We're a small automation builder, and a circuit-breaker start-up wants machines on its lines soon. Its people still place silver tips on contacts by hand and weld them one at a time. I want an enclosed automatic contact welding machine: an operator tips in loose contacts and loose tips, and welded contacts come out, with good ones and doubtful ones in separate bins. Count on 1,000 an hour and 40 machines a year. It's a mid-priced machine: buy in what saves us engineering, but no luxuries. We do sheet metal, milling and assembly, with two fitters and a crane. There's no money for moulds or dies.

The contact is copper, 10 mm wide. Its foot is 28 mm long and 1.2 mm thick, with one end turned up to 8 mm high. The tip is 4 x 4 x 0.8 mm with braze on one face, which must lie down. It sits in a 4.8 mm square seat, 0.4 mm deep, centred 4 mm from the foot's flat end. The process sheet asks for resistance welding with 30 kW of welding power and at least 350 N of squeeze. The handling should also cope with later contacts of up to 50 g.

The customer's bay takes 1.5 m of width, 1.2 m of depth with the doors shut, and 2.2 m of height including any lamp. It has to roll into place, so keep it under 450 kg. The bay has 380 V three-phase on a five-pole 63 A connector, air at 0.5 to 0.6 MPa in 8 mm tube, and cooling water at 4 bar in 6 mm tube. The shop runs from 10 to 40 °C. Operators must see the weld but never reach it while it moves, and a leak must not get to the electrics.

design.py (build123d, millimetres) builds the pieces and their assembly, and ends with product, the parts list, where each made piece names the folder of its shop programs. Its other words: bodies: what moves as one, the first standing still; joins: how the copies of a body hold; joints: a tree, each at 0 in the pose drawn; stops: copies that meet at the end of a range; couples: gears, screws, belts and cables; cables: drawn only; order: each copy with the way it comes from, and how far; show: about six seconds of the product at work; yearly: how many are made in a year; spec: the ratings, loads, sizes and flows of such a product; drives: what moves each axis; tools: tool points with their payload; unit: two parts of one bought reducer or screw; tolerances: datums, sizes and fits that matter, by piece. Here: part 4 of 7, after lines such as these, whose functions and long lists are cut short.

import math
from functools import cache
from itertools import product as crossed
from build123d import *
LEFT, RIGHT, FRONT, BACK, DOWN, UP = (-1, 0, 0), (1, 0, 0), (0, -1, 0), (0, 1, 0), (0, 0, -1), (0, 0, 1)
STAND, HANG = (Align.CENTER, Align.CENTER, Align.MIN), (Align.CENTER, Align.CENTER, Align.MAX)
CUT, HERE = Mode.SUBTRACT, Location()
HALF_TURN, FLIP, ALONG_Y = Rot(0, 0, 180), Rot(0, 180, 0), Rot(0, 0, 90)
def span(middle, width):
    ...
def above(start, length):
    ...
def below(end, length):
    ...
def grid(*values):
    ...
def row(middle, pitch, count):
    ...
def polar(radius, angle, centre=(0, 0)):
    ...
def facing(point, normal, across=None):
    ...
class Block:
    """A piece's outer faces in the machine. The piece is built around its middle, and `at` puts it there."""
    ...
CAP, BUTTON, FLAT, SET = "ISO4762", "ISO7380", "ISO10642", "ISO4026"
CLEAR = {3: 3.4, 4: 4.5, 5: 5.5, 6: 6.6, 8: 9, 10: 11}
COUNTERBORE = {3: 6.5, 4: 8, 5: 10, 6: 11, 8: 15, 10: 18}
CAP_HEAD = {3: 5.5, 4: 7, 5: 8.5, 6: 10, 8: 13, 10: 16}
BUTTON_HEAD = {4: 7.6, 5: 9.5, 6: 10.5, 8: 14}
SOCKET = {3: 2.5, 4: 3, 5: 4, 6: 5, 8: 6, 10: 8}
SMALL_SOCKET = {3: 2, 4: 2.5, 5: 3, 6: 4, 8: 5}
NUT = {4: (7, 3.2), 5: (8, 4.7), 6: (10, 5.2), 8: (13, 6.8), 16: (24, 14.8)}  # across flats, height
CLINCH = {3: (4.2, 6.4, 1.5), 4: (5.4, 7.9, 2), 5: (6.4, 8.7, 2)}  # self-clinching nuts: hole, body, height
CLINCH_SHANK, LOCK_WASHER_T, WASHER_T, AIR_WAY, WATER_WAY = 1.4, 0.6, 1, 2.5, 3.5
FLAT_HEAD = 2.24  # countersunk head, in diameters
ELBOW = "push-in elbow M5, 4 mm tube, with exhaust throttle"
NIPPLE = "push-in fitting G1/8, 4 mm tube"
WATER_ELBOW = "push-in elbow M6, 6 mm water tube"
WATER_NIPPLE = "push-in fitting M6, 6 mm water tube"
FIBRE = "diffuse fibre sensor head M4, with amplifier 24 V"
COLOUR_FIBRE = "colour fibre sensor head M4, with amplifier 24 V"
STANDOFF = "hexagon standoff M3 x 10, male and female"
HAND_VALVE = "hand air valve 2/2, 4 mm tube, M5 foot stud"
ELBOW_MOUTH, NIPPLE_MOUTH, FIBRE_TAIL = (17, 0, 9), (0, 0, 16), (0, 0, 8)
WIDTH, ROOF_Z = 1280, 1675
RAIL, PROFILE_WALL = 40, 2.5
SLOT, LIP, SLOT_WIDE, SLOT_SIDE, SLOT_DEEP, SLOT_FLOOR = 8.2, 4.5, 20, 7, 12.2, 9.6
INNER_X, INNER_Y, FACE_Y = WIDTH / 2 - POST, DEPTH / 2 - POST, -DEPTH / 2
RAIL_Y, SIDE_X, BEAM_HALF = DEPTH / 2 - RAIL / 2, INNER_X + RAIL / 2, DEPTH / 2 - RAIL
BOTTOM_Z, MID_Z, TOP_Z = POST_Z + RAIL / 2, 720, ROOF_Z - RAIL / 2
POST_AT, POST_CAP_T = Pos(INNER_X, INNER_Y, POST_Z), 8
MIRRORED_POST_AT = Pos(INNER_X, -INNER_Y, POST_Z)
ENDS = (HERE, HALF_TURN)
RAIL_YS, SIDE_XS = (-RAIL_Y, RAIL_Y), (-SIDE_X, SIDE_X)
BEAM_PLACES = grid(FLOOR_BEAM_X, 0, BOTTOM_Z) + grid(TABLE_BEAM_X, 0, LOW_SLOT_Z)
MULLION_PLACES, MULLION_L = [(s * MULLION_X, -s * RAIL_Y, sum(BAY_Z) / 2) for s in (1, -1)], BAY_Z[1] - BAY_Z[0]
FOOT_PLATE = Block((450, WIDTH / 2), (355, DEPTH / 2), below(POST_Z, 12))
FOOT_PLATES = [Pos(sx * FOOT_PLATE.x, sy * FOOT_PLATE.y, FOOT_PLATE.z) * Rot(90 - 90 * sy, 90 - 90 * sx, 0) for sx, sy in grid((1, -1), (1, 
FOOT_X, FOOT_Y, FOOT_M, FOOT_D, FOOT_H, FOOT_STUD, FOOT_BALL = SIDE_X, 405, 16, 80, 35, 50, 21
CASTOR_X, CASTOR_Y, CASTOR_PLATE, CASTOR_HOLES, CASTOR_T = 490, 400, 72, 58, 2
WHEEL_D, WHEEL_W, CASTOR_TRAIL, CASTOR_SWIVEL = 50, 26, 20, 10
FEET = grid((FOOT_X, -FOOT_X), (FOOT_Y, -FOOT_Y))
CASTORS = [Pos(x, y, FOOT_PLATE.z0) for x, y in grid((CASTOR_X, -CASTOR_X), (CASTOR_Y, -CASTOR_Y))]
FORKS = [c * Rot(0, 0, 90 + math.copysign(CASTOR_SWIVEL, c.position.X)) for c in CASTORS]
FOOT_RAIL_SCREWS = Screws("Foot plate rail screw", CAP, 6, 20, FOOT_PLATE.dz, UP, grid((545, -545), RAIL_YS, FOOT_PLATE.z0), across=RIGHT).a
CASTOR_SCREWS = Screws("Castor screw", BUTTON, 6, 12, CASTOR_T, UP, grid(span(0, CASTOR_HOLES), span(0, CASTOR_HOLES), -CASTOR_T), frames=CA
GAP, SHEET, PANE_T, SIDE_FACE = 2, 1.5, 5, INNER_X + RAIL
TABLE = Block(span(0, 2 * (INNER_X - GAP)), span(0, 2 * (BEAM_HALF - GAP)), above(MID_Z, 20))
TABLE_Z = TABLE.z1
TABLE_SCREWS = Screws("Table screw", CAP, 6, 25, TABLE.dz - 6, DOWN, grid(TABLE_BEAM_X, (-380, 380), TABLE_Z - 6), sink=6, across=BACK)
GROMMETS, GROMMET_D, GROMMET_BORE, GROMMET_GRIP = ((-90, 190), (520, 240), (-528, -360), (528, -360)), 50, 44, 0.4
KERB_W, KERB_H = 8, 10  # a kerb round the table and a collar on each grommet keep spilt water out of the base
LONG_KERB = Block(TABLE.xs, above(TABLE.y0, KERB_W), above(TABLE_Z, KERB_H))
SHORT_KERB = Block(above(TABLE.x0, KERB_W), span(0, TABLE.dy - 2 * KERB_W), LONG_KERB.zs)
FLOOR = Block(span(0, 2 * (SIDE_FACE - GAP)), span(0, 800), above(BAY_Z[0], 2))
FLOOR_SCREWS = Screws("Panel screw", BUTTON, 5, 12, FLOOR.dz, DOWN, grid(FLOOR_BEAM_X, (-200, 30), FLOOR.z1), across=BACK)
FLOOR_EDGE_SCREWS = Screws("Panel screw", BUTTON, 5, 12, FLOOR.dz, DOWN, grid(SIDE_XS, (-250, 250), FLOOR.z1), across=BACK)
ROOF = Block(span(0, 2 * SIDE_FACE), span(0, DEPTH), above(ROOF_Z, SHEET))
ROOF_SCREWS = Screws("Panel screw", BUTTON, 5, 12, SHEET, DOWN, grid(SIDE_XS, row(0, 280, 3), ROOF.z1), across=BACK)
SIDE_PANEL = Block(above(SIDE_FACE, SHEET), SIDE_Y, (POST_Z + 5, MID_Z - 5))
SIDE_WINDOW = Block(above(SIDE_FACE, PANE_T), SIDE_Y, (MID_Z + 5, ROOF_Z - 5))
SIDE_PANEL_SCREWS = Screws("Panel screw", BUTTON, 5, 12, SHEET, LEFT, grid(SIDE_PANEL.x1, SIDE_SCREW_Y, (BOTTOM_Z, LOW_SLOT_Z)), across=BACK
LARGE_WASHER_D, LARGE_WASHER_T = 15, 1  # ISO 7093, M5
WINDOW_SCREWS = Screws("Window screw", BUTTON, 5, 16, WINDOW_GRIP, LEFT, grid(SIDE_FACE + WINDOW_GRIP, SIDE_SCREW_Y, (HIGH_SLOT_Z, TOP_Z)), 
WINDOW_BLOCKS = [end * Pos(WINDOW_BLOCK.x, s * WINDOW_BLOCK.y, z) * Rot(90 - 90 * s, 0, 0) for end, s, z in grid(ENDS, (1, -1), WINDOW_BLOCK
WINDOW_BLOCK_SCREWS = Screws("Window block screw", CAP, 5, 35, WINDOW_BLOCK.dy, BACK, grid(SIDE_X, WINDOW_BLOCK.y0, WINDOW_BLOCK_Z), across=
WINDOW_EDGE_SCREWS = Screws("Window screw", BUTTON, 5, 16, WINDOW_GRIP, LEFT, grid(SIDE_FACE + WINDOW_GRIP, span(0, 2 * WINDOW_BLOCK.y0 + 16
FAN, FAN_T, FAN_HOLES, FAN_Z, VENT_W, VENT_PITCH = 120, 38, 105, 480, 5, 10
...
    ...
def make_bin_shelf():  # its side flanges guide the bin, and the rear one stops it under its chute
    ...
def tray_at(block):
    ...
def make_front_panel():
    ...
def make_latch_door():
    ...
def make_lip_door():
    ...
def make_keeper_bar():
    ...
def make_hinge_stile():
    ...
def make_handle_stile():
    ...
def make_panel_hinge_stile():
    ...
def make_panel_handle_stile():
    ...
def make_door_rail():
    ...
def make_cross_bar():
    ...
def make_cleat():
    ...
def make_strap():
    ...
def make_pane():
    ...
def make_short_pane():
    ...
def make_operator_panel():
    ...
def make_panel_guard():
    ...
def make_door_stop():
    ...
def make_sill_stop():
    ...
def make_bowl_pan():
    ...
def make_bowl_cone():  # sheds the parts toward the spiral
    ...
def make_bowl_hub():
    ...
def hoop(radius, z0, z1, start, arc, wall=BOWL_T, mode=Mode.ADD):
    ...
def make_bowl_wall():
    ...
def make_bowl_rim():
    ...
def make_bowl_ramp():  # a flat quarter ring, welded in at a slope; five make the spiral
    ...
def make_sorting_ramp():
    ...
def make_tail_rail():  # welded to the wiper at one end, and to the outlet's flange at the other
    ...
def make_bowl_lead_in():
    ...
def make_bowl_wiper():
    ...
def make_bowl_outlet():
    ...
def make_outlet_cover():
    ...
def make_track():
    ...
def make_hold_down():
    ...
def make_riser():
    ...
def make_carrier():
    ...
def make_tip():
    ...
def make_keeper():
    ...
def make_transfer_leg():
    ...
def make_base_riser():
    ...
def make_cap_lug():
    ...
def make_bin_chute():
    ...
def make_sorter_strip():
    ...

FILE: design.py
def make_backplate():
    y, z, web = BACKPLATE.dy / 2, (BACKPLATE.dz - BACKPLATE_T) / 2, GEAR_Y - BACKPLATE_T / 2 - BACKPLATE.y
    with BuildPart() as plate:
        extrude(Plane.YZ * folded(BACKPLATE_T, (y, z), (web, z), (web, -z), (-y, -z)), amount=BACKPLATE.dx / 2, both=True)
        pierce(BACKPLATE.at, BACKPLATE_FOOT_SCREWS, BACKPLATE_TOP_SCREWS, SUPPLY_SCREWS)
        clinch_holes(BACKPLATE.at, BACKPLATE_T, *GEAR_CLINCHED, EARTH_BAR_SCREWS)
        for board in BOARDS:
            clinch_holes(board.inverse() * BACKPLATE.at, BACKPLATE_T, STANDOFFS)
    return plate.part


def make_valve_board():
    with BuildPart() as board:
        Box(BOARD_W, BOARD_H, BOARD_T, align=STAND)
        with Locations(*BOARD_XY):
            Hole(BOARD_HOLE / 2)
    return board.part


# ======== Bought: fasteners and fittings
def hexagon(across_flats, z0, z1, mode=Mode.ADD):
    with BuildSketch(mode=Mode.PRIVATE) as shape:
        RegularPolygon(across_flats / 2, 6, major_radius=False)
    extrude(Pos(0, 0, z0) * shape.face(), amount=z1 - z0, mode=mode)


def round_step(d, z0, z1, mode=Mode.ADD):
    with Locations((0, 0, z0)):
        Cylinder(d / 2, z1 - z0, align=STAND, mode=mode)


@cache
def make_screw(kind, d, length):
    bore = WATER_WAY if kind in (WATER_ELBOW, WATER_NIPPLE) else AIR_WAY
    with BuildPart() as screw:
        round_step(d, -length, 0)
        if kind == CAP:
            round_step(CAP_HEAD[d], 0, d)
            hexagon(SOCKET[d], 0.45 * d, d, CUT)
        elif kind == BUTTON:
            r, h = BUTTON_HEAD[d] / 2, 0.55 * d
            with BuildSketch(Plane.XZ):
                with BuildLine():
                    Polyline((0.45 * r, h), (0, h), (0, 0), (r, 0), (r, 0.15 * h))
                    RadiusArc((r, 0.15 * h), (0.45 * r, h), -1.2 * r)
                make_face()
            revolve()
            hexagon(SMALL_SOCKET[d], 0.4 * h, h, CUT)
        elif kind == FLAT:
            Cone(d / 2, FLAT_HEAD * d / 2, (FLAT_HEAD - 1) * d / 2, align=HANG)
            hexagon(SMALL_SOCKET[d], -0.44 * d, 0, CUT)
        elif kind == SET:
            hexagon(d / 2, -0.39 * min(length, 2 * d), 0, CUT)
        elif kind in (ELBOW, WATER_ELBOW):
            round_step(10, 0, 15)
            round_step(7, 15, 21 if kind == ELBOW else 16)
            with Locations(facing(ELBOW_MOUTH, RIGHT)):
                Cylinder(4.6, ELBOW_MOUTH[0], align=HANG)
                Cylinder(bore / 2, ELBOW_MOUTH[0], align=HANG, mode=CUT)
            round_step(bore, -length, ELBOW_MOUTH[2] + 2, CUT)
        elif kind in (NIPPLE, WATER_NIPPLE):
            hexagon(13 if kind == NIPPLE else 10, 0, 9)
            round_step(9, 9, NIPPLE_MOUTH[2])
            round_step(bore, -length, NIPPLE_MOUTH[2], CUT)
        elif kind in (FIBRE, COLOUR_FIBRE):
            hexagon(7, 0, 2.4)
            round_step(d, 0, FIBRE_TAIL[2])
        elif kind in BUFFER_L:
            round_step(BUFFER_D, 0, BUFFER_L[kind])
        elif kind == STANDOFF:
            hexagon(5.5, 0, STANDOFF_L)
            round_step(d, STANDOFF_L - 6, STANDOFF_L, CUT)
        elif kind == HAND_VALVE:
            round_step(12, 0, 22)
            with Locations(facing((0, 0, 22), RIGHT)):
                Cylinder(7, 48)
                Box(20, 20, 18)
        else:  # the air jet, bent toward the electrodes
            hexagon(8, 0, 8)
            with Locations(facing((0, 0, 6), (0.7, -0.45, 0.55))):
                Cylinder(2, 44, align=STAND)
    return screw.part


def copies(*patterns):
    return [place * make_screw(s.kind, s.d, s.length) for s in patterns for place in s.places]


@cache
def make_hammer_nut(d):
    """Drops into an 8 mm slot along x, and is drawn turned across it; its shoulders are on z = 0."""
    with BuildPart() as nut:
        round_step(16, -4, 0)
        Box(SLOT - 0.4, 16, 8, mode=Mode.INTERSECT)
        round_step(SLOT - 0.4, 0, 2.5)
        Hole(d / 2)
    return nut.part


def nut_places(pattern):
    return [place * Pos(0, 0, -pattern.grip - LIP) for place in pattern.places]


def hammer_nuts(d):
    return [place * make_hammer_nut(d) for pattern in IN_SLOTS if pattern.d == d for place in nut_places(pattern)]


def nut_name(pattern, k):
    before = sum(len(other.places) for other in IN_SLOTS[:IN_SLOTS.index(pattern)] if other.d == pattern.d)
    return f"M{pattern.d} hammer nut-{before + k + 1}"


@cache
def make_clinch_nut(d):
    """Its shank stands in the sheet, whose back is z = 0."""
    hole, body, height = CLINCH[d]
    return make_sleeve(d, hole, CLINCH_SHANK, body, height)


def clinch_nuts(t, *patterns):
    return [place * Pos(0, 0, -s.grip - t) * make_clinch_nut(s.d) for s in patterns for place in s.places]


def make_nut(d, across_flats, height):
    with BuildPart() as nut:
        hexagon(across_flats, 0, height)
        Hole(d / 2)
    return nut.part


def make_sleeve(bore, d, length, flange=0, flange_t=0):
    """A spacer or bush from z = 0 up, with its flange under z = 0."""
    with BuildPart() as sleeve:
        round_step(d, 0, length)
        if flange:
            round_step(flange, -flange_t, 0)
        Hole(bore / 2)
    return sleeve.part


def make_pin(d, length):
    with BuildPart() as pin:
        Cylinder(d / 2, length, align=STAND)
        chamfer(pin.edges().filter_by(GeomType.CIRCLE), d / 10)
    return pin.part


def make_weld_stud():
    with BuildPart() as stud:
        round_step(STUD_FLANGE, 0, STUD_FLANGE_T)
        round_step(STUD_M, 0, STUD_L)
    return stud.part


def make_roof_grommet():
    with BuildPart() as grommet:
        round_step(ROOF_GROMMET_D, -ROOF_GROMMET_LIP, SHEET + ROOF_GROMMET_LIP)
        round_step(ROOF_GROMMET_D, 0, SHEET, CUT)
        fillet(grommet.edges(), 0.4 * ROOF_GROMMET_LIP)
        round_step(LAMP_HOLE, 0, SHEET)
        Hole(ROOF_GROMMET_BORE / 2)
    return grommet.part


def make_o_ring():
    with BuildPart() as ring:
        Torus((WATER_BORE + ORING_CORD) / 2, ORING_CORD / 2)
    return ring.part


# ======== Bought: feet, castors, door fittings
def make_foot_stud():
    with BuildPart() as stud:
        round_step(FOOT_M, FOOT_H, FOOT_H + FOOT_STUD)
        hexagon(NUT[FOOT_M][0], FOOT_H - 8, FOOT_H)
        round_step(12, 14, FOOT_H)
        with Locations((0, 0, 14)):
            Sphere(FOOT_BALL / 2)
    return stud.part


def make_foot_base():
    with BuildPart() as base:
        revolve(Plane.XZ * outline((0, 0), (FOOT_D / 2, 0), (FOOT_D / 2, 7), (FOOT_D / 2 - 12, 16), (14, 21), (0, 21)), axis=Axis.Z)
        with Locations((0, 0, 14)):
            Sphere(FOOT_BALL / 2, mode=CUT)
    return base.part


AXLE_AT = facing((-CASTOR_TRAIL, 0, WHEEL_D / 2 - FOOT_PLATE.z0), BACK)


def make_castor_plate():
    with BuildPart() as plate:
        with BuildSketch():
            RectangleRounded(CASTOR_PLATE, CASTOR_PLATE, 5)
        extrude(amount=-CASTOR_T)
        round_step(40, -7, 0)
        pierce(HERE, CASTOR_SCREWS)
    return plate.part


def make_castor_fork():
    axle = AXLE_AT.position
    with BuildPart() as fork:
        with BuildSketch(Plane.XZ):
            Polygon((-26, -7), (axle.X - 8, axle.Z - 6), (axle.X + 4, axle.Z - 8), (20, -14), (20, -7), align=None)
        extrude(amount=WHEEL_W / 2 + 4, both=True)
        with Locations((0, 0, -10)):
            Box(CASTOR_PLATE, WHEEL_W + 3, WHEEL_D, align=HANG, mode=CUT)
        with Locations(AXLE_AT):
            Cylinder(4, WHEEL_W + 22)
        with BuildSketch(*(Plane(AXLE_AT).offset(z) for z in span(0, WHEEL_W + 13))):  # the axle's nuts
            RegularPolygon(NUT[8][0] / 2, 6, major_radius=False)
        extrude(amount=2.5, both=True)
    return fork.part


def make_castor_wheel():
    with BuildPart() as wheel:
        with Locations(AXLE_AT):
            Cylinder(WHEEL_D / 2, WHEEL_W)
        fillet(wheel.edges().filter_by(GeomType.CIRCLE), 5)
        with Locations(AXLE_AT):
            Cylinder(8, WHEEL_W + 2.8)
            Cylinder(4.05, 2 * WHEEL_W, mode=CUT)
    return wheel.part


def make_hinge_leaf(side):
    """The pin is the z axis. side 1: the frame's leaf, with the outer knuckles and the pin; -1: the door's."""
    third = HINGE_H / 3
    with BuildPart() as leaf:
        with BuildSketch(Plane.XZ):
            with Locations((side * (HINGE_W + KNUCKLE_R + 0.4) / 2, 0)):
                RectangleRounded(HINGE_W - KNUCKLE_R - 0.4, HINGE_H, 2)
        extrude(amount=-HINGE_T)
        with Locations(*((0, 0, z) for z in ((-third, third) if side > 0 else (0,)))):
            Cylinder(KNUCKLE_R, third - 0.2)
            with Locations((side * KNUCKLE_R, KNUCKLE_R / 2)):
                Box(2 * KNUCKLE_R, KNUCKLE_R, third - 0.2)
        Cylinder(HINGE_PIN / 2 + (0 if side > 0 else 0.05), HINGE_H - 0.2, mode=Mode.ADD if side > 0 else CUT)
        with Locations(*(facing((side * RAIL / 2, 0, z), FRONT) for z in span(0, HINGE_HOLES))):
            CounterSinkHole(CLEAR[5] / 2, FLAT_HEAD * 5 / 2, counter_sink_angle=90)
    return leaf.part


def make_door_handle():
    with BuildPart() as handle:
        with BuildLine(Plane.YZ) as bow:
            FilletPolyline((0, -HANDLE_L / 2), (-HANDLE_OUT, -HANDLE_L / 2), (-HANDLE_OUT, HANDLE_L / 2), (0, HANDLE_L / 2), radius=HANDLE_D)
        with BuildSketch(Plane(bow.line @ 0, z_dir=bow.line % 0)):
            Circle(HANDLE_D / 2)
        sweep()
        sockets(HANDLE_AT, HANDLE_SCREWS)
    return handle.part


def make_pull():
    with BuildPart() as pull:
        with BuildSketch():
            Ellipse(PULL_W / 2, PULL_H / 2)
        extrude(amount=PULL_OUT)
        chamfer(pull.edges().group_by(Axis.Z)[-1], 3)
        Box(PULL_W - 36, PULL_H, 2 * (PULL_OUT - 7), mode=CUT)
        sockets(HERE, PULL_SCREWS)
    return pull.part


def make_door_switch():
    with BuildPart() as switch:
        Box(*SWITCHES[0].size)
        sockets(SWITCHES[0].at, SWITCH_SCREWS)
    return switch.part


def make_door_target():
    return plain_block(TARGETS[0], clear=[TARGET_SCREWS])


def make_latch_housing():
    with BuildPart() as housing:
        round_step(BUTTON_M, 2 - LATCH_DEEP + KEEPER_BAR.dy, 0)
        Box(LATCH_FLATS, LATCH_H, 4 * LATCH_DEEP, mode=Mode.INTERSECT)
        with BuildSketch():
            with Locations((0, -LATCH_DROP)):
                SlotOverall(LATCH_H, LATCH_W, rotation=90)
        extrude(amount=LATCH_T)
        chamfer(housing.edges().group_by(Axis.Z)[-1], 2)
        Hole(5.05)
    return housing.part


def make_latch_handle():
    with BuildPart() as handle:
        with BuildSketch(Plane.XY.offset(LATCH_T)):
            with Locations((0, -LATCH_DROP)):
                SlotOverall(LATCH_H - 16, LATCH_W - 14, rotation=90)
        extrude(amount=4)
        with Locations((0, -42, LATCH_T + 4)):  # the lock
            Cylinder(6, 4, mode=CUT)
        round_step(10, -LATCH_DEEP, LATCH_T)
        with Locations((0, 0, -LATCH_DEEP)):
            Box(7, 7, 4, align=HANG)
    return handle.part


def make_latch_cam():
    with BuildPart() as cam:
        with BuildSketch():
            with Locations((12, 0)):
                SlotOverall(44, 20)
            Rectangle(7, 7, mode=CUT)
        extrude(amount=-4)
    return cam.part


# ======== Bought: operator's controls and lamp
def make_screen_case():
    with BuildPart() as case:
        with BuildSketch():
            RectangleRounded(SCREEN_W, SCREEN_H, 4)
        extrude(amount=BEZEL_T)
        chamfer(case.edges().group_by(Axis.Z)[-1], 2)
        Box(SCREEN_CUT[0] - 2, SCREEN_CUT[1] - 2, SCREEN_DEEP, align=HANG)
        with Locations((0, 2, BEZEL_T)):
            Box(*DISPLAY, 2, align=HANG, mode=CUT)
        with seen_from(SCREEN_AT, SCREEN_CLAMPS):
            Box(CLAMP_W, 10, 4, mode=CUT)
    return case.part


def make_display():
    with BuildPart() as display:
        Box(*DISPLAY, 1.5, align=STAND)
    return display.part


def make_screen_clamp():
    with BuildPart() as clamp:
        with Locations((0, (CLAMP_L - 5) / 2)):
            Box(CLAMP_W, CLAMP_L + 5, 4)
        sockets(HERE, CLAMP_SCREWS)
    return clamp.part


def make_legend_plate():
    with BuildPart() as plate:
        with BuildSketch():
            with Locations((0, -7)):
                RectangleRounded(30, 44, 3)
            Circle(BUTTON_HOLE / 2, mode=CUT)
        extrude(amount=-LEGEND_T)
    return plate.part


def make_button_barrel():
    with BuildPart() as barrel:
        round_step(BEZEL_D, 0, BEZEL_H)
        chamfer(barrel.edges().group_by(Axis.Z)[-1], 1.5)
        round_step(BUTTON_M, -20, 0)
        round_step(BUTTON_M, 2, BEZEL_H, CUT)
    return barrel.part


def make_contact_block():
    with BuildPart() as block:
        with Locations((0, 0, -15)):
            Box(30, 40, 33, align=HANG)
        round_step(BUTTON_M, -20, 0, CUT)
    return block.part


def make_start_cap():
    with BuildPart() as cap:
        round_step(BUTTON_M, 2, BEZEL_H + 1)
        round_step(BEZEL_D - 3, BEZEL_H, BEZEL_H + 3)
        fillet(cap.edges().group_by(Axis.Z)[-1], 2)
    return cap.part


def make_key_lock():
    with BuildPart() as lock:
        round_step(BUTTON_M, 2, BEZEL_H + 1)
        with BuildSketch(Plane.YZ.rotated((0, 0, 45))):
            with Locations((0, BEZEL_H + 10)):
                RectangleRounded(20, 22, 5)
        extrude(amount=1.2, both=True)
        with Locations((0, -7, BEZEL_H + 17)):  # the spare key hangs on a ring
            Torus(7, 0.7)
        with BuildSketch(Plane.YZ):
            with Locations((-20, BEZEL_H + 17)):
                Circle(9)
                Rectangle(25, 6, align=(Align.MAX, Align.CENTER))
        extrude(amount=1.2, both=True)
    return lock.part


def make_mushroom():
    with BuildPart() as head:
        round_step(BUTTON_M, 2, 20)
        round_step(MUSHROOM_D, 20, 36)
        fillet(head.edges().group_by(Axis.Z)[-1], 7)
    return head.part


def make_lamp_stem():
    with BuildPart() as stem:
        round_step(LAMP_D, 0, LAMP_STEM)
        round_step(LAMP_D + 8, 0, LAMP_FLANGE)
        round_step(LAMP_M, 0, LAMP_STEM + LAMP_SPIGOT)
        round_step(ROOF_GROMMET_D + 2, 0, LAMP_STEM - 10, CUT)
        with BuildSketch(Plane.XZ.offset(LAMP_D / 2 - LAMP_NICHE[2])):
            SlotOverall(2 * LAMP_NICHE[1], LAMP_NICHE[0], rotation=90)
        extrude(amount=LAMP_D, mode=CUT)
        sockets(LAMP_AT, LAMP_SCREWS)
    return stem.part


def make_lamp_ring():
    with BuildPart() as ring:
        round_step(LAMP_LENS_D, 0, LAMP_RING)
        chamfer(ring.edges().filter_by(GeomType.CIRCLE), 3)
        round_step(LAMP_M, LAMP_RING, LAMP_RING + LAMP_SPIGOT)
        round_step(LAMP_M, 0, LAMP_SPIGOT + 2, CUT)
    return ring.part


def make_lamp_tube():
    return make_sleeve(LAMP_M, LAMP_D + 2, LAMP_TUBE)


def make_lamp_cap():
    with BuildPart() as cap:
        round_step(LAMP_LENS_D, 0, LAMP_CAP)
        fillet(cap.edges().group_by(Axis.Z)[-1], 14)
        round_step(LAMP_M, -LAMP_SPIGOT, 0)
    return cap.part


# ======== Bought: vibratory drives
def make_drive_base():
    with BuildPart() as base:
        round_step(DRIVE_D - 2 * SHEET, MOUNT_H, MOUNT_H + DRIVE_BASE_T)
        with Locations(*(Rot(0, 0, a) * LEAF_AT * Pos(0, -LEAF_T / 2, -LEAF_L / 2 - 6) for a in THIRDS)):
            Box(LEAF_W, 18, LEAF_SEAT + 6, align=(Align.CENTER, Align.MAX, Align.MIN))
    return base.part


def make_drive_mount():
    with BuildPart() as mount:
        round_step(MOUNT_D, 0, MOUNT_H)
        round_step(DRIVE_SCREWS.d, 0, MOUNT_THREAD, CUT)
    return mount.part


def make_drive_leaf():
    with BuildPart() as leaf:
        Box(LEAF_W, LEAF_T, LEAF_L)
    return leaf.part


def make_drive_coil():
    with BuildPart() as coil:
        Box(84, 30, COIL_H, align=STAND)
        with BuildSketch(Plane.XY.offset(8)):
            RectangleRounded(54, 58, 12)
        extrude(amount=COIL_H - 14)
    return coil.part


def make_drive_top():  # its origin is the bowl's seat
    with BuildPart() as top:
        round_step(DRIVE_TOP_D, -DRIVE_TOP_T, 0)
        Box(84, 30, DRIVE_H - MOUNT_H - DRIVE_BASE_T - COIL_H - AIR_GAP, align=HANG)  # armature
        with Locations(*(Pos(0, 0, -DRIVE_H) * Rot(0, 0, a) * LEAF_AT * Pos(0, LEAF_T / 2 + 0.3, LEAF_L / 2 + 6) for a in THIRDS)):
            Box(LEAF_W, 18, LEAF_SEAT + 6, align=(Align.CENTER, Align.MIN, Align.MAX))
            Box(LEAF_W, 2 * LEAF_T, 5.85, align=HANG)
        sockets(BOWL_AT, BOWL_BOLT, BOWL_SCREWS)
    return top.part


def make_drive_cover():
    with BuildPart() as cover:
        hoop(DRIVE_D / 2 - SHEET, 0, DRIVE_H - MOUNT_H - 5, 0, 360, SHEET)
    return cover.part


def make_vibrator_base():
    x, z = VIBRATOR.dx / 2, VIBRATOR.dz / 2
    with BuildPart() as base:
        box(Block(span(RISER.x, 140), VIBRATOR.ys, above(VIBRATOR.z0, VIBRATOR_FOOT)), VIBRATOR.at)
        extrude(Plane.XZ * outline((10 - x, -z), (x, -z), (x - 14, z - VIBRATOR_TOP - 8), (-x - 4, z - VIBRATOR_TOP - 8)), amount=VIBRATOR.dy / 2 - 3, both=True)
        for end in (4 - x, x):  # the slanted spring packs
            extrude(Plane.XZ * outline((end, -z), (end + 3, -z), (end - 13, z - VIBRATOR_TOP - 0.2), (end - 16, z - VIBRATOR_TOP - 0.2)), amount=12, both=True)
        pierce(VIBRATOR.at, VIBRATOR_SCREWS)
    return base.part


VIBRATOR_BAR = Block(span(VIBRATOR.x - 5, 120), span(VIBRATOR.y, 26), below(VIBRATOR.z1, VIBRATOR_TOP))


def make_vibrator_top():
    with BuildPart() as top:
        Box(*VIBRATOR_BAR.size)
        sockets(VIBRATOR_BAR.at, TRACK_SCREWS)
    return top.part


def make_tip_drive():
    with BuildPart() as drive:
        round_step(TIP_DRIVE_D, 0, 25)
        round_step(TIP_DRIVE_D - 8, 25, TIP_BOWL_Z - TABLE_Z - 4)
        round_step(60.4, TIP_BOWL_Z - TABLE_Z - 20, TIP_BOWL_Z, CUT)
        sockets(TIP_DRIVE_AT, TIP_DRIVE_SCREWS)
    return drive.part


def make_tip_bowl():
    r, turns = TIP_BOWL_D / 2, 5
    with BuildPart() as ledge:
        hoop(TIP_LEDGE_R - 3, -2, 0, -46, 92, r - TIP_LEDGE_R + 2)
    with BuildPart() as bowl:
        round_step(TIP_BOWL_D, 0, TIP_BOWL_H)
        round_step(TIP_BOWL_D - 4, 4, TIP_BOWL_H, CUT)
        round_step(60, -20, 0)
        with Locations((0, 0, 4)):
            Cone(TIP_LEDGE_R - 6, 8, 8, align=STAND)
        with Locations(*(Pos(0, 0, CHECK_Z - 5 * k) * Rot(0, 0, CHECK_ANGLE - 90 * k) * Rot(2.8, 0, 0) for k in range(turns))):
            add(ledge.part)
        box(Block(TIP_CHUTE.xs, below(TIP_BOWL_Y, 40), below(TIP_CHUTE.z0, 8)), TIP_BOWL_AT)
        box(Block(span(TIP_CHUTE.x, TIP_CHUTE.dx + 1), TIP_CHUTE.ys, above(TIP_CHUTE.z0, 30)), TIP_BOWL_AT, CUT)
        sockets(TIP_BOWL_AT, TIP_CHUTE_SCREWS)
        box(CHECK_BOSS, IN_CHECK)
        sockets(IN_CHECK, FACE_BRACKET_SCREWS, TIP_JET)
        with seen_from(IN_CHECK, TIP_JET.local):
            Cylinder(TIP_JET_D / 2, CHECK_BOSS.dx + 2, align=HANG, mode=CUT)
    return bowl.part


# ======== Bought: guides and air drives
def rail_bar(rail, length, play=0, mode=Mode.ADD):
    w, h = rail["width"] / 2 + play, rail["height"]
    half = [(w, -play), (w, 0.45 * h), (0.78 * w, 0.58 * h), (0.78 * w, 0.68 * h), (w, 0.8 * h), (w, h + play)]
    extrude(Plane.YZ * outline(*half, *((-y, z) for y, z in reversed(half))), amount=length / 2, both=True, mode=mode)


def make_guide_rail(rail):
    with BuildPart() as bar:
        rail_bar(rail, rail["length"])
        with Locations(*((x, 0, rail["height"]) for x in row(0, rail["pitch"], rail["holes"]))):
            CounterBoreHole(CLEAR[rail["screw"]] / 2, COUNTERBORE[rail["screw"]] / 2, rail["sink"])
    return bar.part


def make_guide_block(rail, screws):
    whole, steel, width = rail["block"]
    with BuildPart() as block:
        with Locations((0, 0, rail["total"])):
            Box(steel, width, rail["total"] - 4, align=HANG)
        with Locations((0, 0, 4)):
            Box(whole, width - 1, rail["total"] - 5, align=STAND)
        rail_bar(rail, whole, 0.1, CUT)
        with Locations((0, 0, rail["total"])):
            with GridLocations(*rail["bolts"], 2, 2):
                Cylinder(screws.d / 2, screws.length - screws.grip + 0.5, align=HANG, mode=CUT)
    return block.part


def slide_rods(sizes, length, stroke, play, mode):
    with Locations(*(facing((length / 2, y, sizes[1] - 5), RIGHT) for y in span(0, sizes[0] - 12))):
        Cylinder(2.5 + play, stroke + 8, align=HANG, mode=mode)


def make_slide_body(sizes, length, stroke, at, screws, ports, adjusted=(-1, 1)):
    """An air slide table: its base lies on z = 0, and its table runs out toward +x. adjusted: the ends at which a screw stops the table's dog."""
    width, height, table = sizes
    with BuildPart() as body:
        Box(length, width, height, align=STAND)
        Box(length, width / 4, height + table / 4, align=STAND)  # ball rail
        with GridLocations(1, width, 1, 2):  # grooves with the reed switches
            with Locations((0, 0, height / 3)):
                Box(length, 3, 3, mode=CUT)
        for end in adjusted:
            with Locations((end * (stroke / 2 + 11), (width + ADJUSTER_W) / 2, height)):
                Box(6, ADJUSTER_W, 7, align=HANG)
                Box(6, ADJUSTER_W - 1, table - 0.5, align=STAND)
            with Locations(facing((end * (stroke + ADJUSTER_W) / 2, (width + ADJUSTER_W) / 2, height + table / 2), (end, 0, 0))):
                Cylinder(2.5, 18, align=STAND)
        slide_rods(sizes, length, stroke, 0.05, CUT)
        sockets(at, screws)
        sockets(HERE, ports)
    return body.part


def make_slide_table(sizes, length, stroke, at, screws):
    width, height, table = sizes
    with BuildPart() as top:
        with Locations((0, 0, height + 0.5)):
            Box(length, width, table - 0.5, align=STAND)
        Box(length, width / 4 + 0.1, height + table / 4 + 0.05, align=STAND, mode=CUT)
        with Locations(((length + END_PLATE) / 2, 0, 2)):
            Box(END_PLATE, width, height + table - 2, align=STAND)
        with Locations((-stroke / 2, (width + ADJUSTER_W) / 2, height + 0.5)):  # dog
            Box(ADJUSTER_W, ADJUSTER_W, table - 1, align=STAND)
        slide_rods(sizes, length, stroke, 0, Mode.ADD)
        sockets(at, screws)
    return top.part


def make_ball_screw():  # its clamped shoulder is on z = 0
    with BuildPart() as screw:
        round_step(SPINDLE_M, -SPINDLE_STUD, BEAM.dx + LEG.dx - 2)
        round_step(SPINDLE_D, 0, BEAM.dx - 1)
    return screw.part

def make_servo():
    with BuildPart() as motor:
        Box(*SERVO.size)
        chamfer(motor.edges().filter_by(Axis.X), 3)
        with Locations(facing((SERVO.dx / 2, 0, 0), RIGHT)):
            Cylinder((SERVO_PILOT - 0.05) / 2, SERVO_PILOT_H, align=STAND)
            Hole(SPINDLE_D / 2 + 0.05)
        sockets(SERVO.at, SERVO_SCREWS)
    return motor.part


def make_shock_absorber():
    with BuildPart() as shock:
        round_step(6.6, 0, 6)
        round_step(SHOCK_M, 6, SHOCK_L)
    return shock.part


def make_gripper_body():
    guide = Block(span(GRIPPER_X, JAW.dx + 4), span(TAIL_Y, GRIPPER_GUIDE[0]), above(GRIPPER.z0, GRIPPER_GUIDE[1]))
    with BuildPart() as body:
        Box(*GRIPPER.size)
        chamfer(body.edges().filter_by(Axis.Z), 1)
        box(guide, GRIPPER.at)
        box(Block(span(GRIPPER_X, JAW.dx + 0.1), guide.ys, (guide.z0, JAW.z1 + 0.05)), GRIPPER.at, CUT)
        pierce(GRIPPER.at, GRIPPER_SCREWS)
        sockets(GRIPPER.at, GRIPPER_PORTS)
    return body.part


def make_gripper_jaw():
    with BuildPart() as jaw:
        box(Block(JAW.xs, JAW.ys, (JAW.z0, GRIPPER.z0)), JAW.at)
        box(Block((GRIPPER_X + 0.5, JAW.x1), below(JAW.y1, 2 * JAW.dy), (GRIPPER.z0, JAW.z1)), JAW.at)  # its rack runs beside the other jaw's
        sockets(JAW.at, FINGER_SCREWS)
        with seen_from(JAW.at, FINGER_PINS[:2]):
            Cylinder(FINGER_PIN_D / 2, FINGER_PIN_L / 2 + 0.3, align=STAND, mode=CUT)
    return jaw.part


def make_pusher_body():  # its shoulder is on z = 0, and the rod points to +z
    with BuildPart() as body:
        round_step(PUSHER_NOSE, 0, 12)
        round_step(11.3, -PUSHER_L, 0)
        round_step(PUSHER_D, -11, 0)
        round_step(PUSHER_D, -PUSHER_L, 11 - PUSHER_L)
        round_step(10, 11 - PUSHER_L, -11, CUT)
        round_step(PUSHER_ROD + 0.1, -11, 12, CUT)
        sockets(PUSHER_AT, PUSHER_PORTS)
    return body.part


def make_pusher_rod():
    with BuildPart() as rod:
        round_step(9.9, 11 - PUSHER_L, -11 - ESCAPE_STROKE)
        round_step(PUSHER_ROD, 11 - PUSHER_L, ROD_OUT + ROD_THREAD)
    return rod.part


def make_press_body():  # its rod end is on z = 0, and the rod points down
    with BuildPart() as body:
        Box(PRESS_W, PRESS_W, PRESS_L, align=STAND)
        chamfer(body.edges().filter_by(Axis.Z), 3)
        Box(PRESS_W / 2 + PRESS_BOSS, 16, PRESS_L, align=(Align.MIN, Align.CENTER, Align.MIN))  # carries the ports
        round_step(PRESS_BORE, 12, PRESS_L - 8, CUT)
        round_step(PRESS_ROD + 0.1, 0, 12, CUT)
        sockets(PRESS_AT, PRESS_SCREWS, PRESS_PORTS)
    return body.part


def make_press_rod():
    with BuildPart() as rod:
        round_step(PRESS_BORE - 0.1, 12 + PRESS_STROKE - RAM_OUT, PRESS_L - 8 - RAM_OUT)
        round_step(PRESS_ROD, -PRESS_ROD_OUT, PRESS_L - 8 - RAM_OUT)
        round_step(PLUNGER_M, -PRESS_ROD_OUT, PLUNGER_STUD + 2 - PRESS_ROD_OUT, CUT)
    return rod.part


def make_vane_body():
    with BuildPart() as body:
        Box(VANE_HOLES + 12, VANE_D, VANE_FLANGE, align=STAND)
        round_step(VANE_D, 0, VANE_L)
        round_step(VANE_SHAFT + 0.1, 0, VANE_L - 8, CUT)
        pierce(VANE_AT, VANE_SCREWS)
        sockets(HERE, VANE_PORTS)
    return body.part


def make_vane_shaft():  # its flat faces +z
    y0 = SHAFT_Y[1] - VANE_SHAFT_L + 2
    with BuildPart() as shaft:
        with Locations(facing((0, y0, 0), BACK)):
            Cylinder(VANE_SHAFT / 2, SORTER.dy / 2 + VANE_GAP + VANE_L - 8 - y0, align=STAND)
        box(Block(span(0, VANE_SHAFT), (y0, SHAFT_Y[1]), above(VANE_SHAFT / 2 - 0.5, 1)), HERE, CUT)
    return shaft.part


def make_cup_buffer():
    with BuildPart() as buffer:
        round_step(5, 0, 5)
        hexagon(7, -5, 0)
        round_step(6.5, -CUP_BUFFER_L, 0)
        round_step(CUP_STEM, -CUP_BUFFER_L, -2, CUT)
        Hole(0.5)
    return buffer.part


def make_suction_cup():
    with BuildPart() as cup:
        round_step(CUP_STEM, -CUP_L, -2 - CUP_GIVE)
        with Locations((0, 0, -CUP_L)):
            Cone(1.8, CUP_STEM / 2, 2, align=STAND)
        Hole(0.5)
    return cup.part


def make_check_valve():
    with BuildPart() as valve:
        add(cased(CHECK_VALVE, clear=[CHECK_VALVE_SCREWS]))
        round_step(BLEED_D, 0, CHECK_VALVE.dz / 2 + BLEED_L)
    return valve.part


def make_read_head():
    with BuildPart() as head:
        Box(READ_HEAD.dx, READ_HEAD.dy, 30)
        box(Block(below(READ_HEAD.x1, READ_HEAD_SCREWS.grip), READ_HEAD.ys, READ_HEAD.zs), READ_HEAD.at)
        pierce(READ_HEAD.at, READ_HEAD_SCREWS)
    return head.part


# ======== Bought: welding supply, controls, air and water
def cased(block, clear=(), tapped=(), edge=2, more=()):
    """A unit in a plain case; more: its feet, tabs and terminal rows."""
    with BuildPart() as unit:
        Box(*block.size)
        if edge:
            chamfer(unit.edges().filter_by(Axis.Z), edge)
        for extra in more:
            box(extra, block.at)
        pierce(block.at, *clear)
        sockets(block.at, *tapped)
    return unit.part


def make_transformer():
    return cased(TRANSFORMER, tapped=[TRANSFORMER_SCREWS], edge=12, more=[Block(span(TRANSFORMER.x, 80), above(TRANSFORMER.y1, 25), span(900, 60))])


def make_transformer_tab():
    return cased(TABS[0], tapped=[TAB_SCREWS], edge=0)


def make_shunt_end():
    return cased(SHUNT_ENDS[0], clear=[TOP_SHUNT_SCREWS], edge=1)


def make_switchgear(block, screws):
    """Screwed to the backplate through its foot, with a row of terminals above and below its raised face."""
    foot = Block(block.xs, above(GEAR_Y, GEAR_FOOT), span(block.z, block.dz + 24))
    return cased(block, clear=[screws], more=[foot, Block(span(block.x, block.dx - 10), above(block.y1, 8), span(block.z, block.dz / 2))])


def make_din_rail():
    y, z = DIN_RAIL.dy / 2 - 0.5, DIN_RAIL.dz / 2
    with BuildPart() as rail:
        extrude(Plane.YZ * folded(1, (y, -z), (y, 4.5 - z), (-y, 4.5 - z), (-y, z - 4.5), (y, z - 4.5), (y, z), r=0.5), amount=DIN_RAIL.dx / 2, both=True)
        pierce(DIN_RAIL.at, DIN_SCREWS)
    return rail.part


def make_din_unit(block):
    """Its claws go round the lips of the top-hat rail."""
    with BuildPart() as unit:
        Box(*block.size)
        box(Block(span(block.x, block.dx - 4), above(block.y1, 5), span(block.z, 44)), block.at)
        box(Block(block.xs, below(DIN_RAIL.y1, 1), DIN_RAIL.zs), block.at, CUT)
        box(Block(block.xs, DIN_RAIL.ys, span(block.z, DIN_RAIL.dz - 1.2)), block.at, CUT)
    return unit.part


def make_duct():
    with BuildPart() as duct:
        Box(*DUCT.size)
        with Locations((0, 2, 0)):
            Box(DUCT.dx, DUCT.dy, DUCT.dz - 4, mode=CUT)
        with Locations((0, 10, 0)):
            with GridLocations(20, 1, 29, 1):
                Box(12, DUCT.dy, DUCT.dz, mode=CUT)
        pierce(DUCT.at, DUCT_SCREWS)
    return duct.part


def make_inverter():
    foot = Block(span(INVERTER.x, INVERTER.dx + 44), INVERTER.ys, above(INVERTER.z0, INVERTER_SCREWS.grip))
    fins = [Block(span(x, 3), below(INVERTER.y0, 25), span(INVERTER.z, 260)) for x in row(INVERTER.x, 24, 10)]
    return cased(INVERTER, clear=[INVERTER_SCREWS], edge=4, more=[foot, *fins])


def make_controller():
    with BuildPart() as unit:
        add(cased(CONTROLLER, tapped=[CONTROLLER_SCREWS]))
        with Locations(facing((0, -CONTROLLER.dy / 2, -6), FRONT, RIGHT)):
            with Locations((-25, 0)):
                Box(60, 20, 4, mode=CUT)
            with Locations((30, 0), (70, 0)):
                Cylinder(14, 14, align=STAND)
            with Locations((-76, 6)):
                Box(14, 20, 6, align=STAND)
    return unit.part


def make_manifold():
    with BuildPart() as manifold:
        box(Block(MANIFOLD.xs, MANIFOLD.ys, above(TABLE_Z, MANIFOLD_FOOT)), MANIFOLD.at)
        with GridLocations(VALVE_PITCH, 1, VALVES, 1):
            Box(VALVE_PITCH - 1, MANIFOLD.dy, MANIFOLD.dz)
            Box(VALVE_PITCH - 4, MANIFOLD.dy + 30, 12)  # a coil at each end
        with Locations(*((x - MANIFOLD.x, y, MANIFOLD.dz / 2) for x, y in grid(VALVE_X, span(0, VALVE_PORT_GAP)))):
            Cylinder(5, NIPPLE_MOUTH[2], align=STAND)
        pierce(MANIFOLD.at, MANIFOLD_SCREWS)
    return manifold.part


def make_sensor_box():
    with BuildPart() as unit:
        add(cased(SENSOR_BOX, clear=[SENSOR_BOX_SCREWS]))
        with Locations(*((0, y - SENSOR_BOX.y, SENSOR_BOX.dz / 2) for y in SENSOR_PORT_Y)):
            Cylinder(5, NIPPLE_MOUTH[2], align=STAND)
    return unit.part


def make_water_block():
    with BuildPart() as unit:
        add(cased(WATER_BLOCK, tapped=[WATER_BLOCK_SCREWS], more=[WATER_COIL]))
        with Locations(*((x - WATER_BLOCK.x, 0, WATER_BLOCK.dz / 2) for x in WATER_X)):
            Cylinder(7, NIPPLE_MOUTH[2], align=STAND)
    return unit.part


def make_regulator():
    ears = Block(span(REGULATOR.x, 66), below(REGULATOR.y1, REGULATOR_SCREWS.grip), span(815, 36))
    with BuildPart() as unit:
        add(cased(REGULATOR, clear=[REGULATOR_SCREWS], more=[ears]))
        with Locations(facing((0, -REGULATOR.dy / 2, 20), FRONT)):  # gauge
            Cylinder(21, 18, align=STAND)
        with Locations((0, 0, -REGULATOR.dz / 2)):  # knob
            Cylinder(14, 22, align=HANG)
    return unit.part


def make_fan_frame():
    with BuildPart() as frame:
        with BuildSketch():
            RectangleRounded(FAN, FAN, 6)
            Circle(FAN / 2 - 2.5, mode=CUT)
        extrude(amount=FAN_T)
        round_step(50, 0, 6)
        with PolarLocations(FAN / 4, 3, start_angle=90):
            Box(FAN / 2 - 2, 6, 4, align=STAND)
        pierce(FAN_AT, FAN_SCREWS)
    return frame.part


def make_fan_rotor():
    with BuildPart() as rotor:
        round_step(56, 6, FAN_T - 2)
        with Locations((0, 0, 21)):
            with PolarLocations(39, 5):
                Box(30, 32, 2, rotation=(40, 0, 0))
    return rotor.part


def make_isolator_body():
    with BuildPart() as body:
        Box(64, 64, 70, align=STAND)
        round_step(ISOLATOR_HOLE - 2, 0, 10, CUT)
        sockets(HERE, ISOLATOR_SCREWS)
    return body.part


def make_isolator_knob():
    with BuildPart() as knob:
        with Locations((0, 0, -SERVICE_T)):
            Box(64, 64, 4, align=HANG)
            Cylinder(22, 16, align=HANG)
            Box(12, 44, 32, align=HANG)
        round_step(ISOLATOR_HOLE - 2, -SERVICE_T, 10)
        pierce(HERE, ISOLATOR_SCREWS)
    return knob.part


def make_air_unit():
    with BuildPart() as unit:
        Box(110, 42, 56, align=STAND)
        with Locations(facing((-20, 0, 30), BACK)):
            Cylinder(19, 110, align=HANG)  # filter bowl
            Cylinder(15, 62, align=STAND)  # knob
        with Locations((-20, 0, 56)):  # gauge
            Cylinder(20, 16, align=STAND)
        sockets(HERE, AIR_UNIT_SCREWS)
    return unit.part


def make_mains_inlet():
    with BuildPart() as inlet:
        with BuildSketch():
            RectangleRounded(100, 100, 8)
        extrude(amount=14)
        round_step(INLET_D, -INLET_DEEP, 0)
        round_step(INLET_D + 12, 0, 70)
        round_step(INLET_D + 5, 10, 70, CUT)
        with Locations((0, 0, 10)):
            with PolarLocations(18, 5, start_angle=-90):
                Cylinder(4, 50, align=STAND)
            with Locations((0, -INLET_D / 2 - 2)):  # key
                Box(8, 4, 60, align=STAND)
        sockets(HERE, INLET_SCREWS)
    return inlet.part


def make_gland():
    with BuildPart() as gland:
        round_step(GLAND_M, -GLAND_THREAD, 0)
        hexagon(GLAND_M + 3, 0, 5)
        round_step(GLAND_M + 2, 5, 22)
        Hole(GLAND_BORE / 2)
    return gland.part


def make_water_union():
    with BuildPart() as union:
        round_step(UNION_M, -UNION_THREAD, 0)
        hexagon(UNION_M + 3, 0, 5)
        round_step(UNION_M - 2, 5, 14)
        Hole(WATER_WAY / 2)
    return union.part


def make_bin():
    with BuildPart() as tote:
        with BuildSketch():
            RectangleRounded(BIN[0], BIN[1], 15)
        extrude(amount=BIN[2])
        offset(amount=-BIN_WALL, openings=tote.faces().sort_by(Axis.Z)[-1])
    return tote.part


IN_SLOTS = [FOOT_RAIL_SCREWS, TABLE_SCREWS, FLOOR_SCREWS, FLOOR_EDGE_SCREWS, ROOF_SCREWS, SIDE_PANEL_SCREWS, WINDOW_SCREWS, WINDOW_BLOCK_SCREWS, REAR_SCREWS, FRONT_PANEL_SCREWS, SERVICE_SCREWS, PARTITION_BEAM_SCREWS,
            POST_HINGE_SCREWS, FRAME_HINGE_SCREWS, DOOR_STOP_SCREWS, KEEPER_BAR_SCREWS, BACKPLATE_TOP_SCREWS, SHELF_SCREWS, TUBE_GUIDE_SCREWS, JET_VALVE, FRAME_EARTH_STUD]
LOCK_NUT_Z, RING_NUT_H = FOOT_PLATE.z0 - NUT[FOOT_M][1], 5
LAMP_RING_AT = LAMP_AT * Pos(0, 0, LAMP_STEM)
STUD_TOPS = [place * Pos(0, 0, STUD_FLANGE_T) for place in WELD_STUDS.values()]
FLAP_PLATE_AT = FLAP_AT * Pos(0, 0, SHAFT_FLAT + SHEET / 2)
POCKET_SPRING_AT = Pos(WELD_X, WELD_Y, RAM.z1 - SPRING_DEEP)

if __name__ == "__main__":
    post, mirrored_post, post_cap, foot_plate = make_post(), make_mirrored_post(), make_post_cap(), make_foot_plate()
    bottom_rail, mid_rail, top_rail, side_rail, side_mid_rail = make_bottom_rail(), make_mid_rail(), make_top_rail(), make_side_rail(), make_side_mid_rail()
    cross_beam, mullion, side_panel, side_window, door_stop = make_cross_beam(), make_mullion(), make_side_panel(), make_side_window(), make_door_stop()
    hinge_stile, handle_stile, door_rail, cleat, pane, strap = make_hinge_stile(), make_handle_stile(), make_door_rail(), make_cleat(), make_pane(), make_strap()
    bowl_ramp, keeper, transfer_leg, base_riser, cap_lug = make_bowl_ramp(), make_keeper(), make_transfer_leg(), make_base_riser(), make_cap_lug()
    foot_stud, foot_base, foot_nut = make_foot_stud(), make_foot_base(), make_nut(FOOT_M, *NUT[FOOT_M])
    castor_plate, castor_fork, castor_wheel = make_castor_plate(), make_castor_fork(), make_castor_wheel()
    frame_leaf, door_leaf, door_handle, small_nut = make_hinge_leaf(1), make_hinge_leaf(-1), make_door_handle(), make_nut(5, *NUT[5])
    door_switch, door_target, screen_clamp = make_door_switch(), make_door_target(), make_screen_clamp()
    legend_plate, button_barrel, contact_block, ring_nut = make_legend_plate(), make_button_barrel(), make_contact_block(), make_nut(BUTTON_M, 27, RING_NUT_H)
    drive_mount, drive_leaf, carrier, tip = make_drive_mount(), make_drive_leaf(), make_carrier(), make_tip()
    shock_absorber, shock_nut, gripper_jaw = make_shock_absorber(), make_nut(SHOCK_M, 11, 3), make_gripper_jaw()
    dowel, ram_block = make_pin(DOWEL_D, DOWEL_L), make_guide_block(RAM_RAIL, RAM_SCREWS)
    sleeve = make_sleeve(BLOCK_SCREWS.d + 0.2, SLEEVE_D, SLEEVE_L, SLEEVE_FLANGE, SLEEVE_T)
    transformer_tab, shunt_end = make_transformer_tab(), make_shunt_end()
    flap_bush, vane_spacer = make_sleeve(SHAFT_D + BUSH_PLAY, BUSH_D, BUSH_L, BUSH_FLANGE, BUSH_T), make_sleeve(4.3, 8, VANE_GAP)
    grommet, lock_washer = make_sleeve(GROMMET_BORE, GROMMET_D + GROMMET_GRIP, TABLE.dz, GROMMET_D + 8, KERB_H + 2), make_sleeve(5.3, 10, LOCK_WASHER_T)
    tube_grommet = make_sleeve(4.4, TUBE_GUIDE_HOLE + GROMMET_GRIP, 2 * SHELF_T, TUBE_GUIDE_HOLE + 3, 1)
    fan_frame, fan_rotor, gland, gland_nut, parts_bin = make_fan_frame(), make_fan_rotor(), make_gland(), make_nut(GLAND_M, GLAND_M + 3, RING_NUT_H), make_bin()
    fan_nut, water_union, union_nut = make_nut(FAN_SCREWS.d, NUT[FAN_SCREWS.d][0], FAN_NUT_H), make_water_union(), make_nut(UNION_M, UNION_M + 3, RING_NUT_H)
    weld_stud, washer = make_weld_stud(), make_sleeve(5.3, 10, WASHER_T)
    window_block, sill_stop, bin_shelf, bin_chute, valve_board = make_window_block(), make_sill_stop(), make_bin_shelf(), make_bin_chute(), make_valve_board()
    sorter_strip = make_sorter_strip()
    large_washer, port_grommet = make_sleeve(5.3, LARGE_WASHER_D, LARGE_WASHER_T), make_sleeve(PORT_BORE, PORT_D + GROMMET_GRIP, 6, PORT_D + 6, 2)
    station_pin, finger_pin, long_kerb, short_kerb = make_pin(PIN_D, PIN_L), make_pin(FINGER_PIN_D, FINGER_PIN_L), plain_block(LONG_KERB), plain_block(SHORT_KERB)
    assembly = Compound(children=[
        *[end * POST_AT * post for end in ENDS],  # Post
        *[end * MIRRORED_POST_AT * mirrored_post for end in ENDS],  # Mirrored post
        *[end * Pos(INNER_X, s * INNER_Y, ROOF_Z) * Rot(0, 0, 45 * s - 45) * post_cap for end, s in grid(ENDS, (1, -1))],  # Post cap
        *[end * Pos(0, -RAIL_Y, BOTTOM_Z) * bottom_rail for end in ENDS],  # Bottom rail
        *[end * Pos(0, -RAIL_Y, MID_Z) * mid_rail for end in ENDS],  # Mid rail
        *[Pos(0, y, TOP_Z) * top_rail for y in RAIL_YS],  # Top rail
        *[Pos(x, 0, z) * ALONG_Y * side_rail for x, z in grid(SIDE_XS, (BOTTOM_Z, TOP_Z))],  # Side rail
        *[Pos(x, 0, MID_Z) * ALONG_Y * side_mid_rail for x in SIDE_XS],  # Side mid rail
        *[Pos(p) * ALONG_Y * cross_beam for p in BEAM_PLACES],  # Cross beam
        *[Pos(p) * Rot(0, 90, 0) * mullion for p in MULLION_PLACES],  # Mullion
        *[place * foot_plate for place in FOOT_PLATES],  # Foot plate
        *[Pos(p) * foot_stud for p in FEET],  # Foot stud
        *[Pos(p) * foot_base for p in FEET],  # Foot base
        *[Pos(*p, LOCK_NUT_Z) * foot_nut for p in FEET],  # Foot lock nut
        *[place * castor_plate for place in CASTORS],  # Castor plate
        *[place * castor_fork for place in FORKS],  # Castor fork
        *[place * castor_wheel for place in FORKS],  # Castor wheel
        TABLE.at * make_table(),  # Table-1
        *[facing((*p, TABLE_Z), DOWN) * grommet for p in GROMMETS],  # Grommet
        FLOOR.at * make_floor(),  # Floor-1
        *[end * LONG_KERB.at * long_kerb for end in ENDS],  # Long kerb
        *[end * SHORT_KERB.at * short_kerb for end in ENDS],  # Short kerb
        PARTITION.at * make_partition(),  # Partition-1
        PARTITION_TOP.at * make_partition_top(),  # Partition top-1
        *[place * port_grommet for place in PORT_PLACES],  # Partition grommet
        ROOF.at * make_roof(),  # Roof-1

        Pos(LAMP_X, LAMP_Y, ROOF_Z) * make_roof_grommet(),  # Roof grommet-1
        *[end * SIDE_PANEL.at * side_panel for end in ENDS],  # Side panel
        HALF_TURN * SIDE_WINDOW.at * side_window,  # Side window-1
        SIDE_WINDOW.at * make_union_window(),  # Union window-1
        *[place * window_block for place in WINDOW_BLOCKS],  # Window block
        *[place * Pos(0, 0, -LARGE_WASHER_T) * large_washer for place in WINDOW_SCREWS.places + WINDOW_EDGE_SCREWS.places],  # Window washer
        SERVICE_AT * make_service_panel(),  # Service panel-1
        REAR_PANEL.at * make_rear_panel(),  # Rear panel-1
        tray_at(FRONT_PANEL) * make_front_panel(),  # Front panel-1
        *[door * HINGE_STILE_AT * hinge_stile for door in PLAIN_DOORS],  # Hinge stile
        *[door * HANDLE_STILE_AT * handle_stile for door in PLAIN_DOORS],  # Handle stile
        PANEL_DOOR * HINGE_STILE_AT * make_panel_hinge_stile(),  # Panel hinge stile-1
        PANEL_DOOR * HANDLE_STILE_AT * make_panel_handle_stile(),  # Panel handle stile-1
        *[door * place * door_rail for door, place in grid(DOORS, DOOR_RAILS)],  # Door rail
        *[door * place * cleat for door, place in grid(DOORS, CLEATS)],  # Cleat
        *[door * PANE.at * pane for door in PLAIN_DOORS],  # Pane
        SHORT_PANE.at * make_short_pane(),  # Short pane-1
        CROSS_BAR.at * make_cross_bar(),  # Cross bar-1
        *[block.at * strap for block in STRAPS],  # Strap
        PANEL.at * make_operator_panel(),  # Operator panel-1
        GUARD.at * make_panel_guard(),  # Panel guard-1
        *[place * frame_leaf for place in HINGES],  # Frame leaf
        *[place * door_leaf for place in HINGES],  # Door leaf
        *[door * HANDLE_AT * door_handle for door in DOORS],  # Door handle
        *[end * DOOR_STOP.at * door_stop for end in ENDS],  # Door stop
        *[end * SILL_STOP.at * sill_stop for end in ENDS],  # Sill stop
        *[end * block.at * door_switch for end, block in grid(ENDS, SWITCHES)],  # Door switch
        *[end * block.at * door_target for end, block in grid(ENDS, TARGETS)],  # Door magnet
        SCREEN_AT * make_screen_case(),  # Touchscreen-1
        SCREEN_AT * Pos(0, 2, BEZEL_T - 2) * make_display(),  # Display-1
        *[place * screen_clamp for place in SCREEN_CLAMPS],  # Screen clamp
        *[place * legend_plate for place in BUTTONS],  # Legend plate
        *[place * button_barrel for place in BUTTONS],  # Button barrel
        *[place * Pos(0, 0, -LEGEND_T - PANE_T - RING_NUT_H) * ring_nut for place in BUTTONS],  # Button ring nut
        *[place * contact_block for place in BUTTONS],  # Contact block
        START_AT * make_start_cap(),  # Start button-1
        KEY_AT * make_key_lock(),  # Key switch-1
        STOP_AT * make_mushroom(),  # Emergency stop-1
        tray_at(LATCH_DOOR) * make_latch_door(),  # Latch door-1
        tray_at(LIP_DOOR) * make_lip_door(),  # Lip door-1
        *[place * Pos(0, 0, -SKIN_HINGE_SCREWS.grip - NUT[5][1]) * small_nut for place in SKIN_HINGE_SCREWS.places],  # Skin hinge nut
        KEEPER_BAR.at * make_keeper_bar(),  # Keeper bar-1
        LATCH_AT * make_latch_housing(),  # Latch housing-1
        LATCH_AT * make_latch_handle(),  # Latch handle-1
        LATCH_AT * Pos(0, 0, -LATCH_DEEP) * make_latch_cam(),  # Latch cam-1
        LATCH_AT * Pos(0, 0, -SHEET - RING_NUT_H) * ring_nut,  # Latch nut-1
        LAMP_AT * make_lamp_stem(),  # Lamp stem-1
        LAMP_RING_AT * make_lamp_ring(),  # Lamp ring-1
        LAMP_RING_AT * Pos(0, 0, LAMP_RING) * make_lamp_tube(),  # Lamp tube-1
        LAMP_RING_AT * Pos(0, 0, LAMP_RING + LAMP_TUBE) * make_lamp_cap(),  # Lamp cap-1
        DRIVE_AT * make_drive_base(),  # Bowl drive base-1
        *[DRIVE_AT * Pos(polar(MOUNT_R, a)) * drive_mount for a in THIRDS],  # Bowl drive mount
        *[DRIVE_AT * Rot(0, 0, a) * LEAF_AT * drive_leaf for a in THIRDS],  # Bowl drive leaf pack
        DRIVE_AT * Pos(0, 0, MOUNT_H + DRIVE_BASE_T) * make_drive_coil(),  # Bowl drive coil-1
        DRIVE_AT * Pos(0, 0, MOUNT_H) * make_drive_cover(),  # Bowl drive cover-1
        BOWL_AT * make_drive_top(),  # Bowl drive top-1
        BOWL_AT * make_bowl_pan(),  # Bowl pan-1
        BOWL_FLOOR_AT * make_bowl_wall(),  # Bowl wall-1
        BOWL_FLOOR_AT * make_bowl_hub(),  # Bowl hub-1
        BOWL_FLOOR_AT * make_bowl_cone(),  # Bowl cone-1
        *[place * bowl_ramp for place in RAMP_PLACES[:-1]],  # Bowl ramp
        RAMP_PLACES[-1] * make_sorting_ramp(),  # Sorting ramp-1
        TAIL_RAIL_AT * make_tail_rail(),  # Tail rail-1
        LEAD_IN_AT * make_bowl_lead_in(),  # Bowl lead-in-1
        WIPER_AT * make_bowl_wiper(),  # Bowl wiper-1
        BOWL_JET_AT * small_nut,  # Bowl weld nut-1
        Pos(BOWL_X, BOWL_Y, RIM_Z[0]) * make_bowl_rim(),  # Bowl rim-1
        OUTLET.at * make_bowl_outlet(),  # Bowl outlet-1
        OUTLET_COVER.at * make_outlet_cover(),  # Outlet cover-1
        RISER.at * make_riser(),  # Track riser-1
        VIBRATOR.at * make_vibrator_base(),  # Vibrator base-1
        VIBRATOR_BAR.at * make_vibrator_top(),  # Vibrator top-1
        TRACK.at * make_track(),  # Track-1
        HOLD_DOWN.at * make_hold_down(),  # Hold-down-1
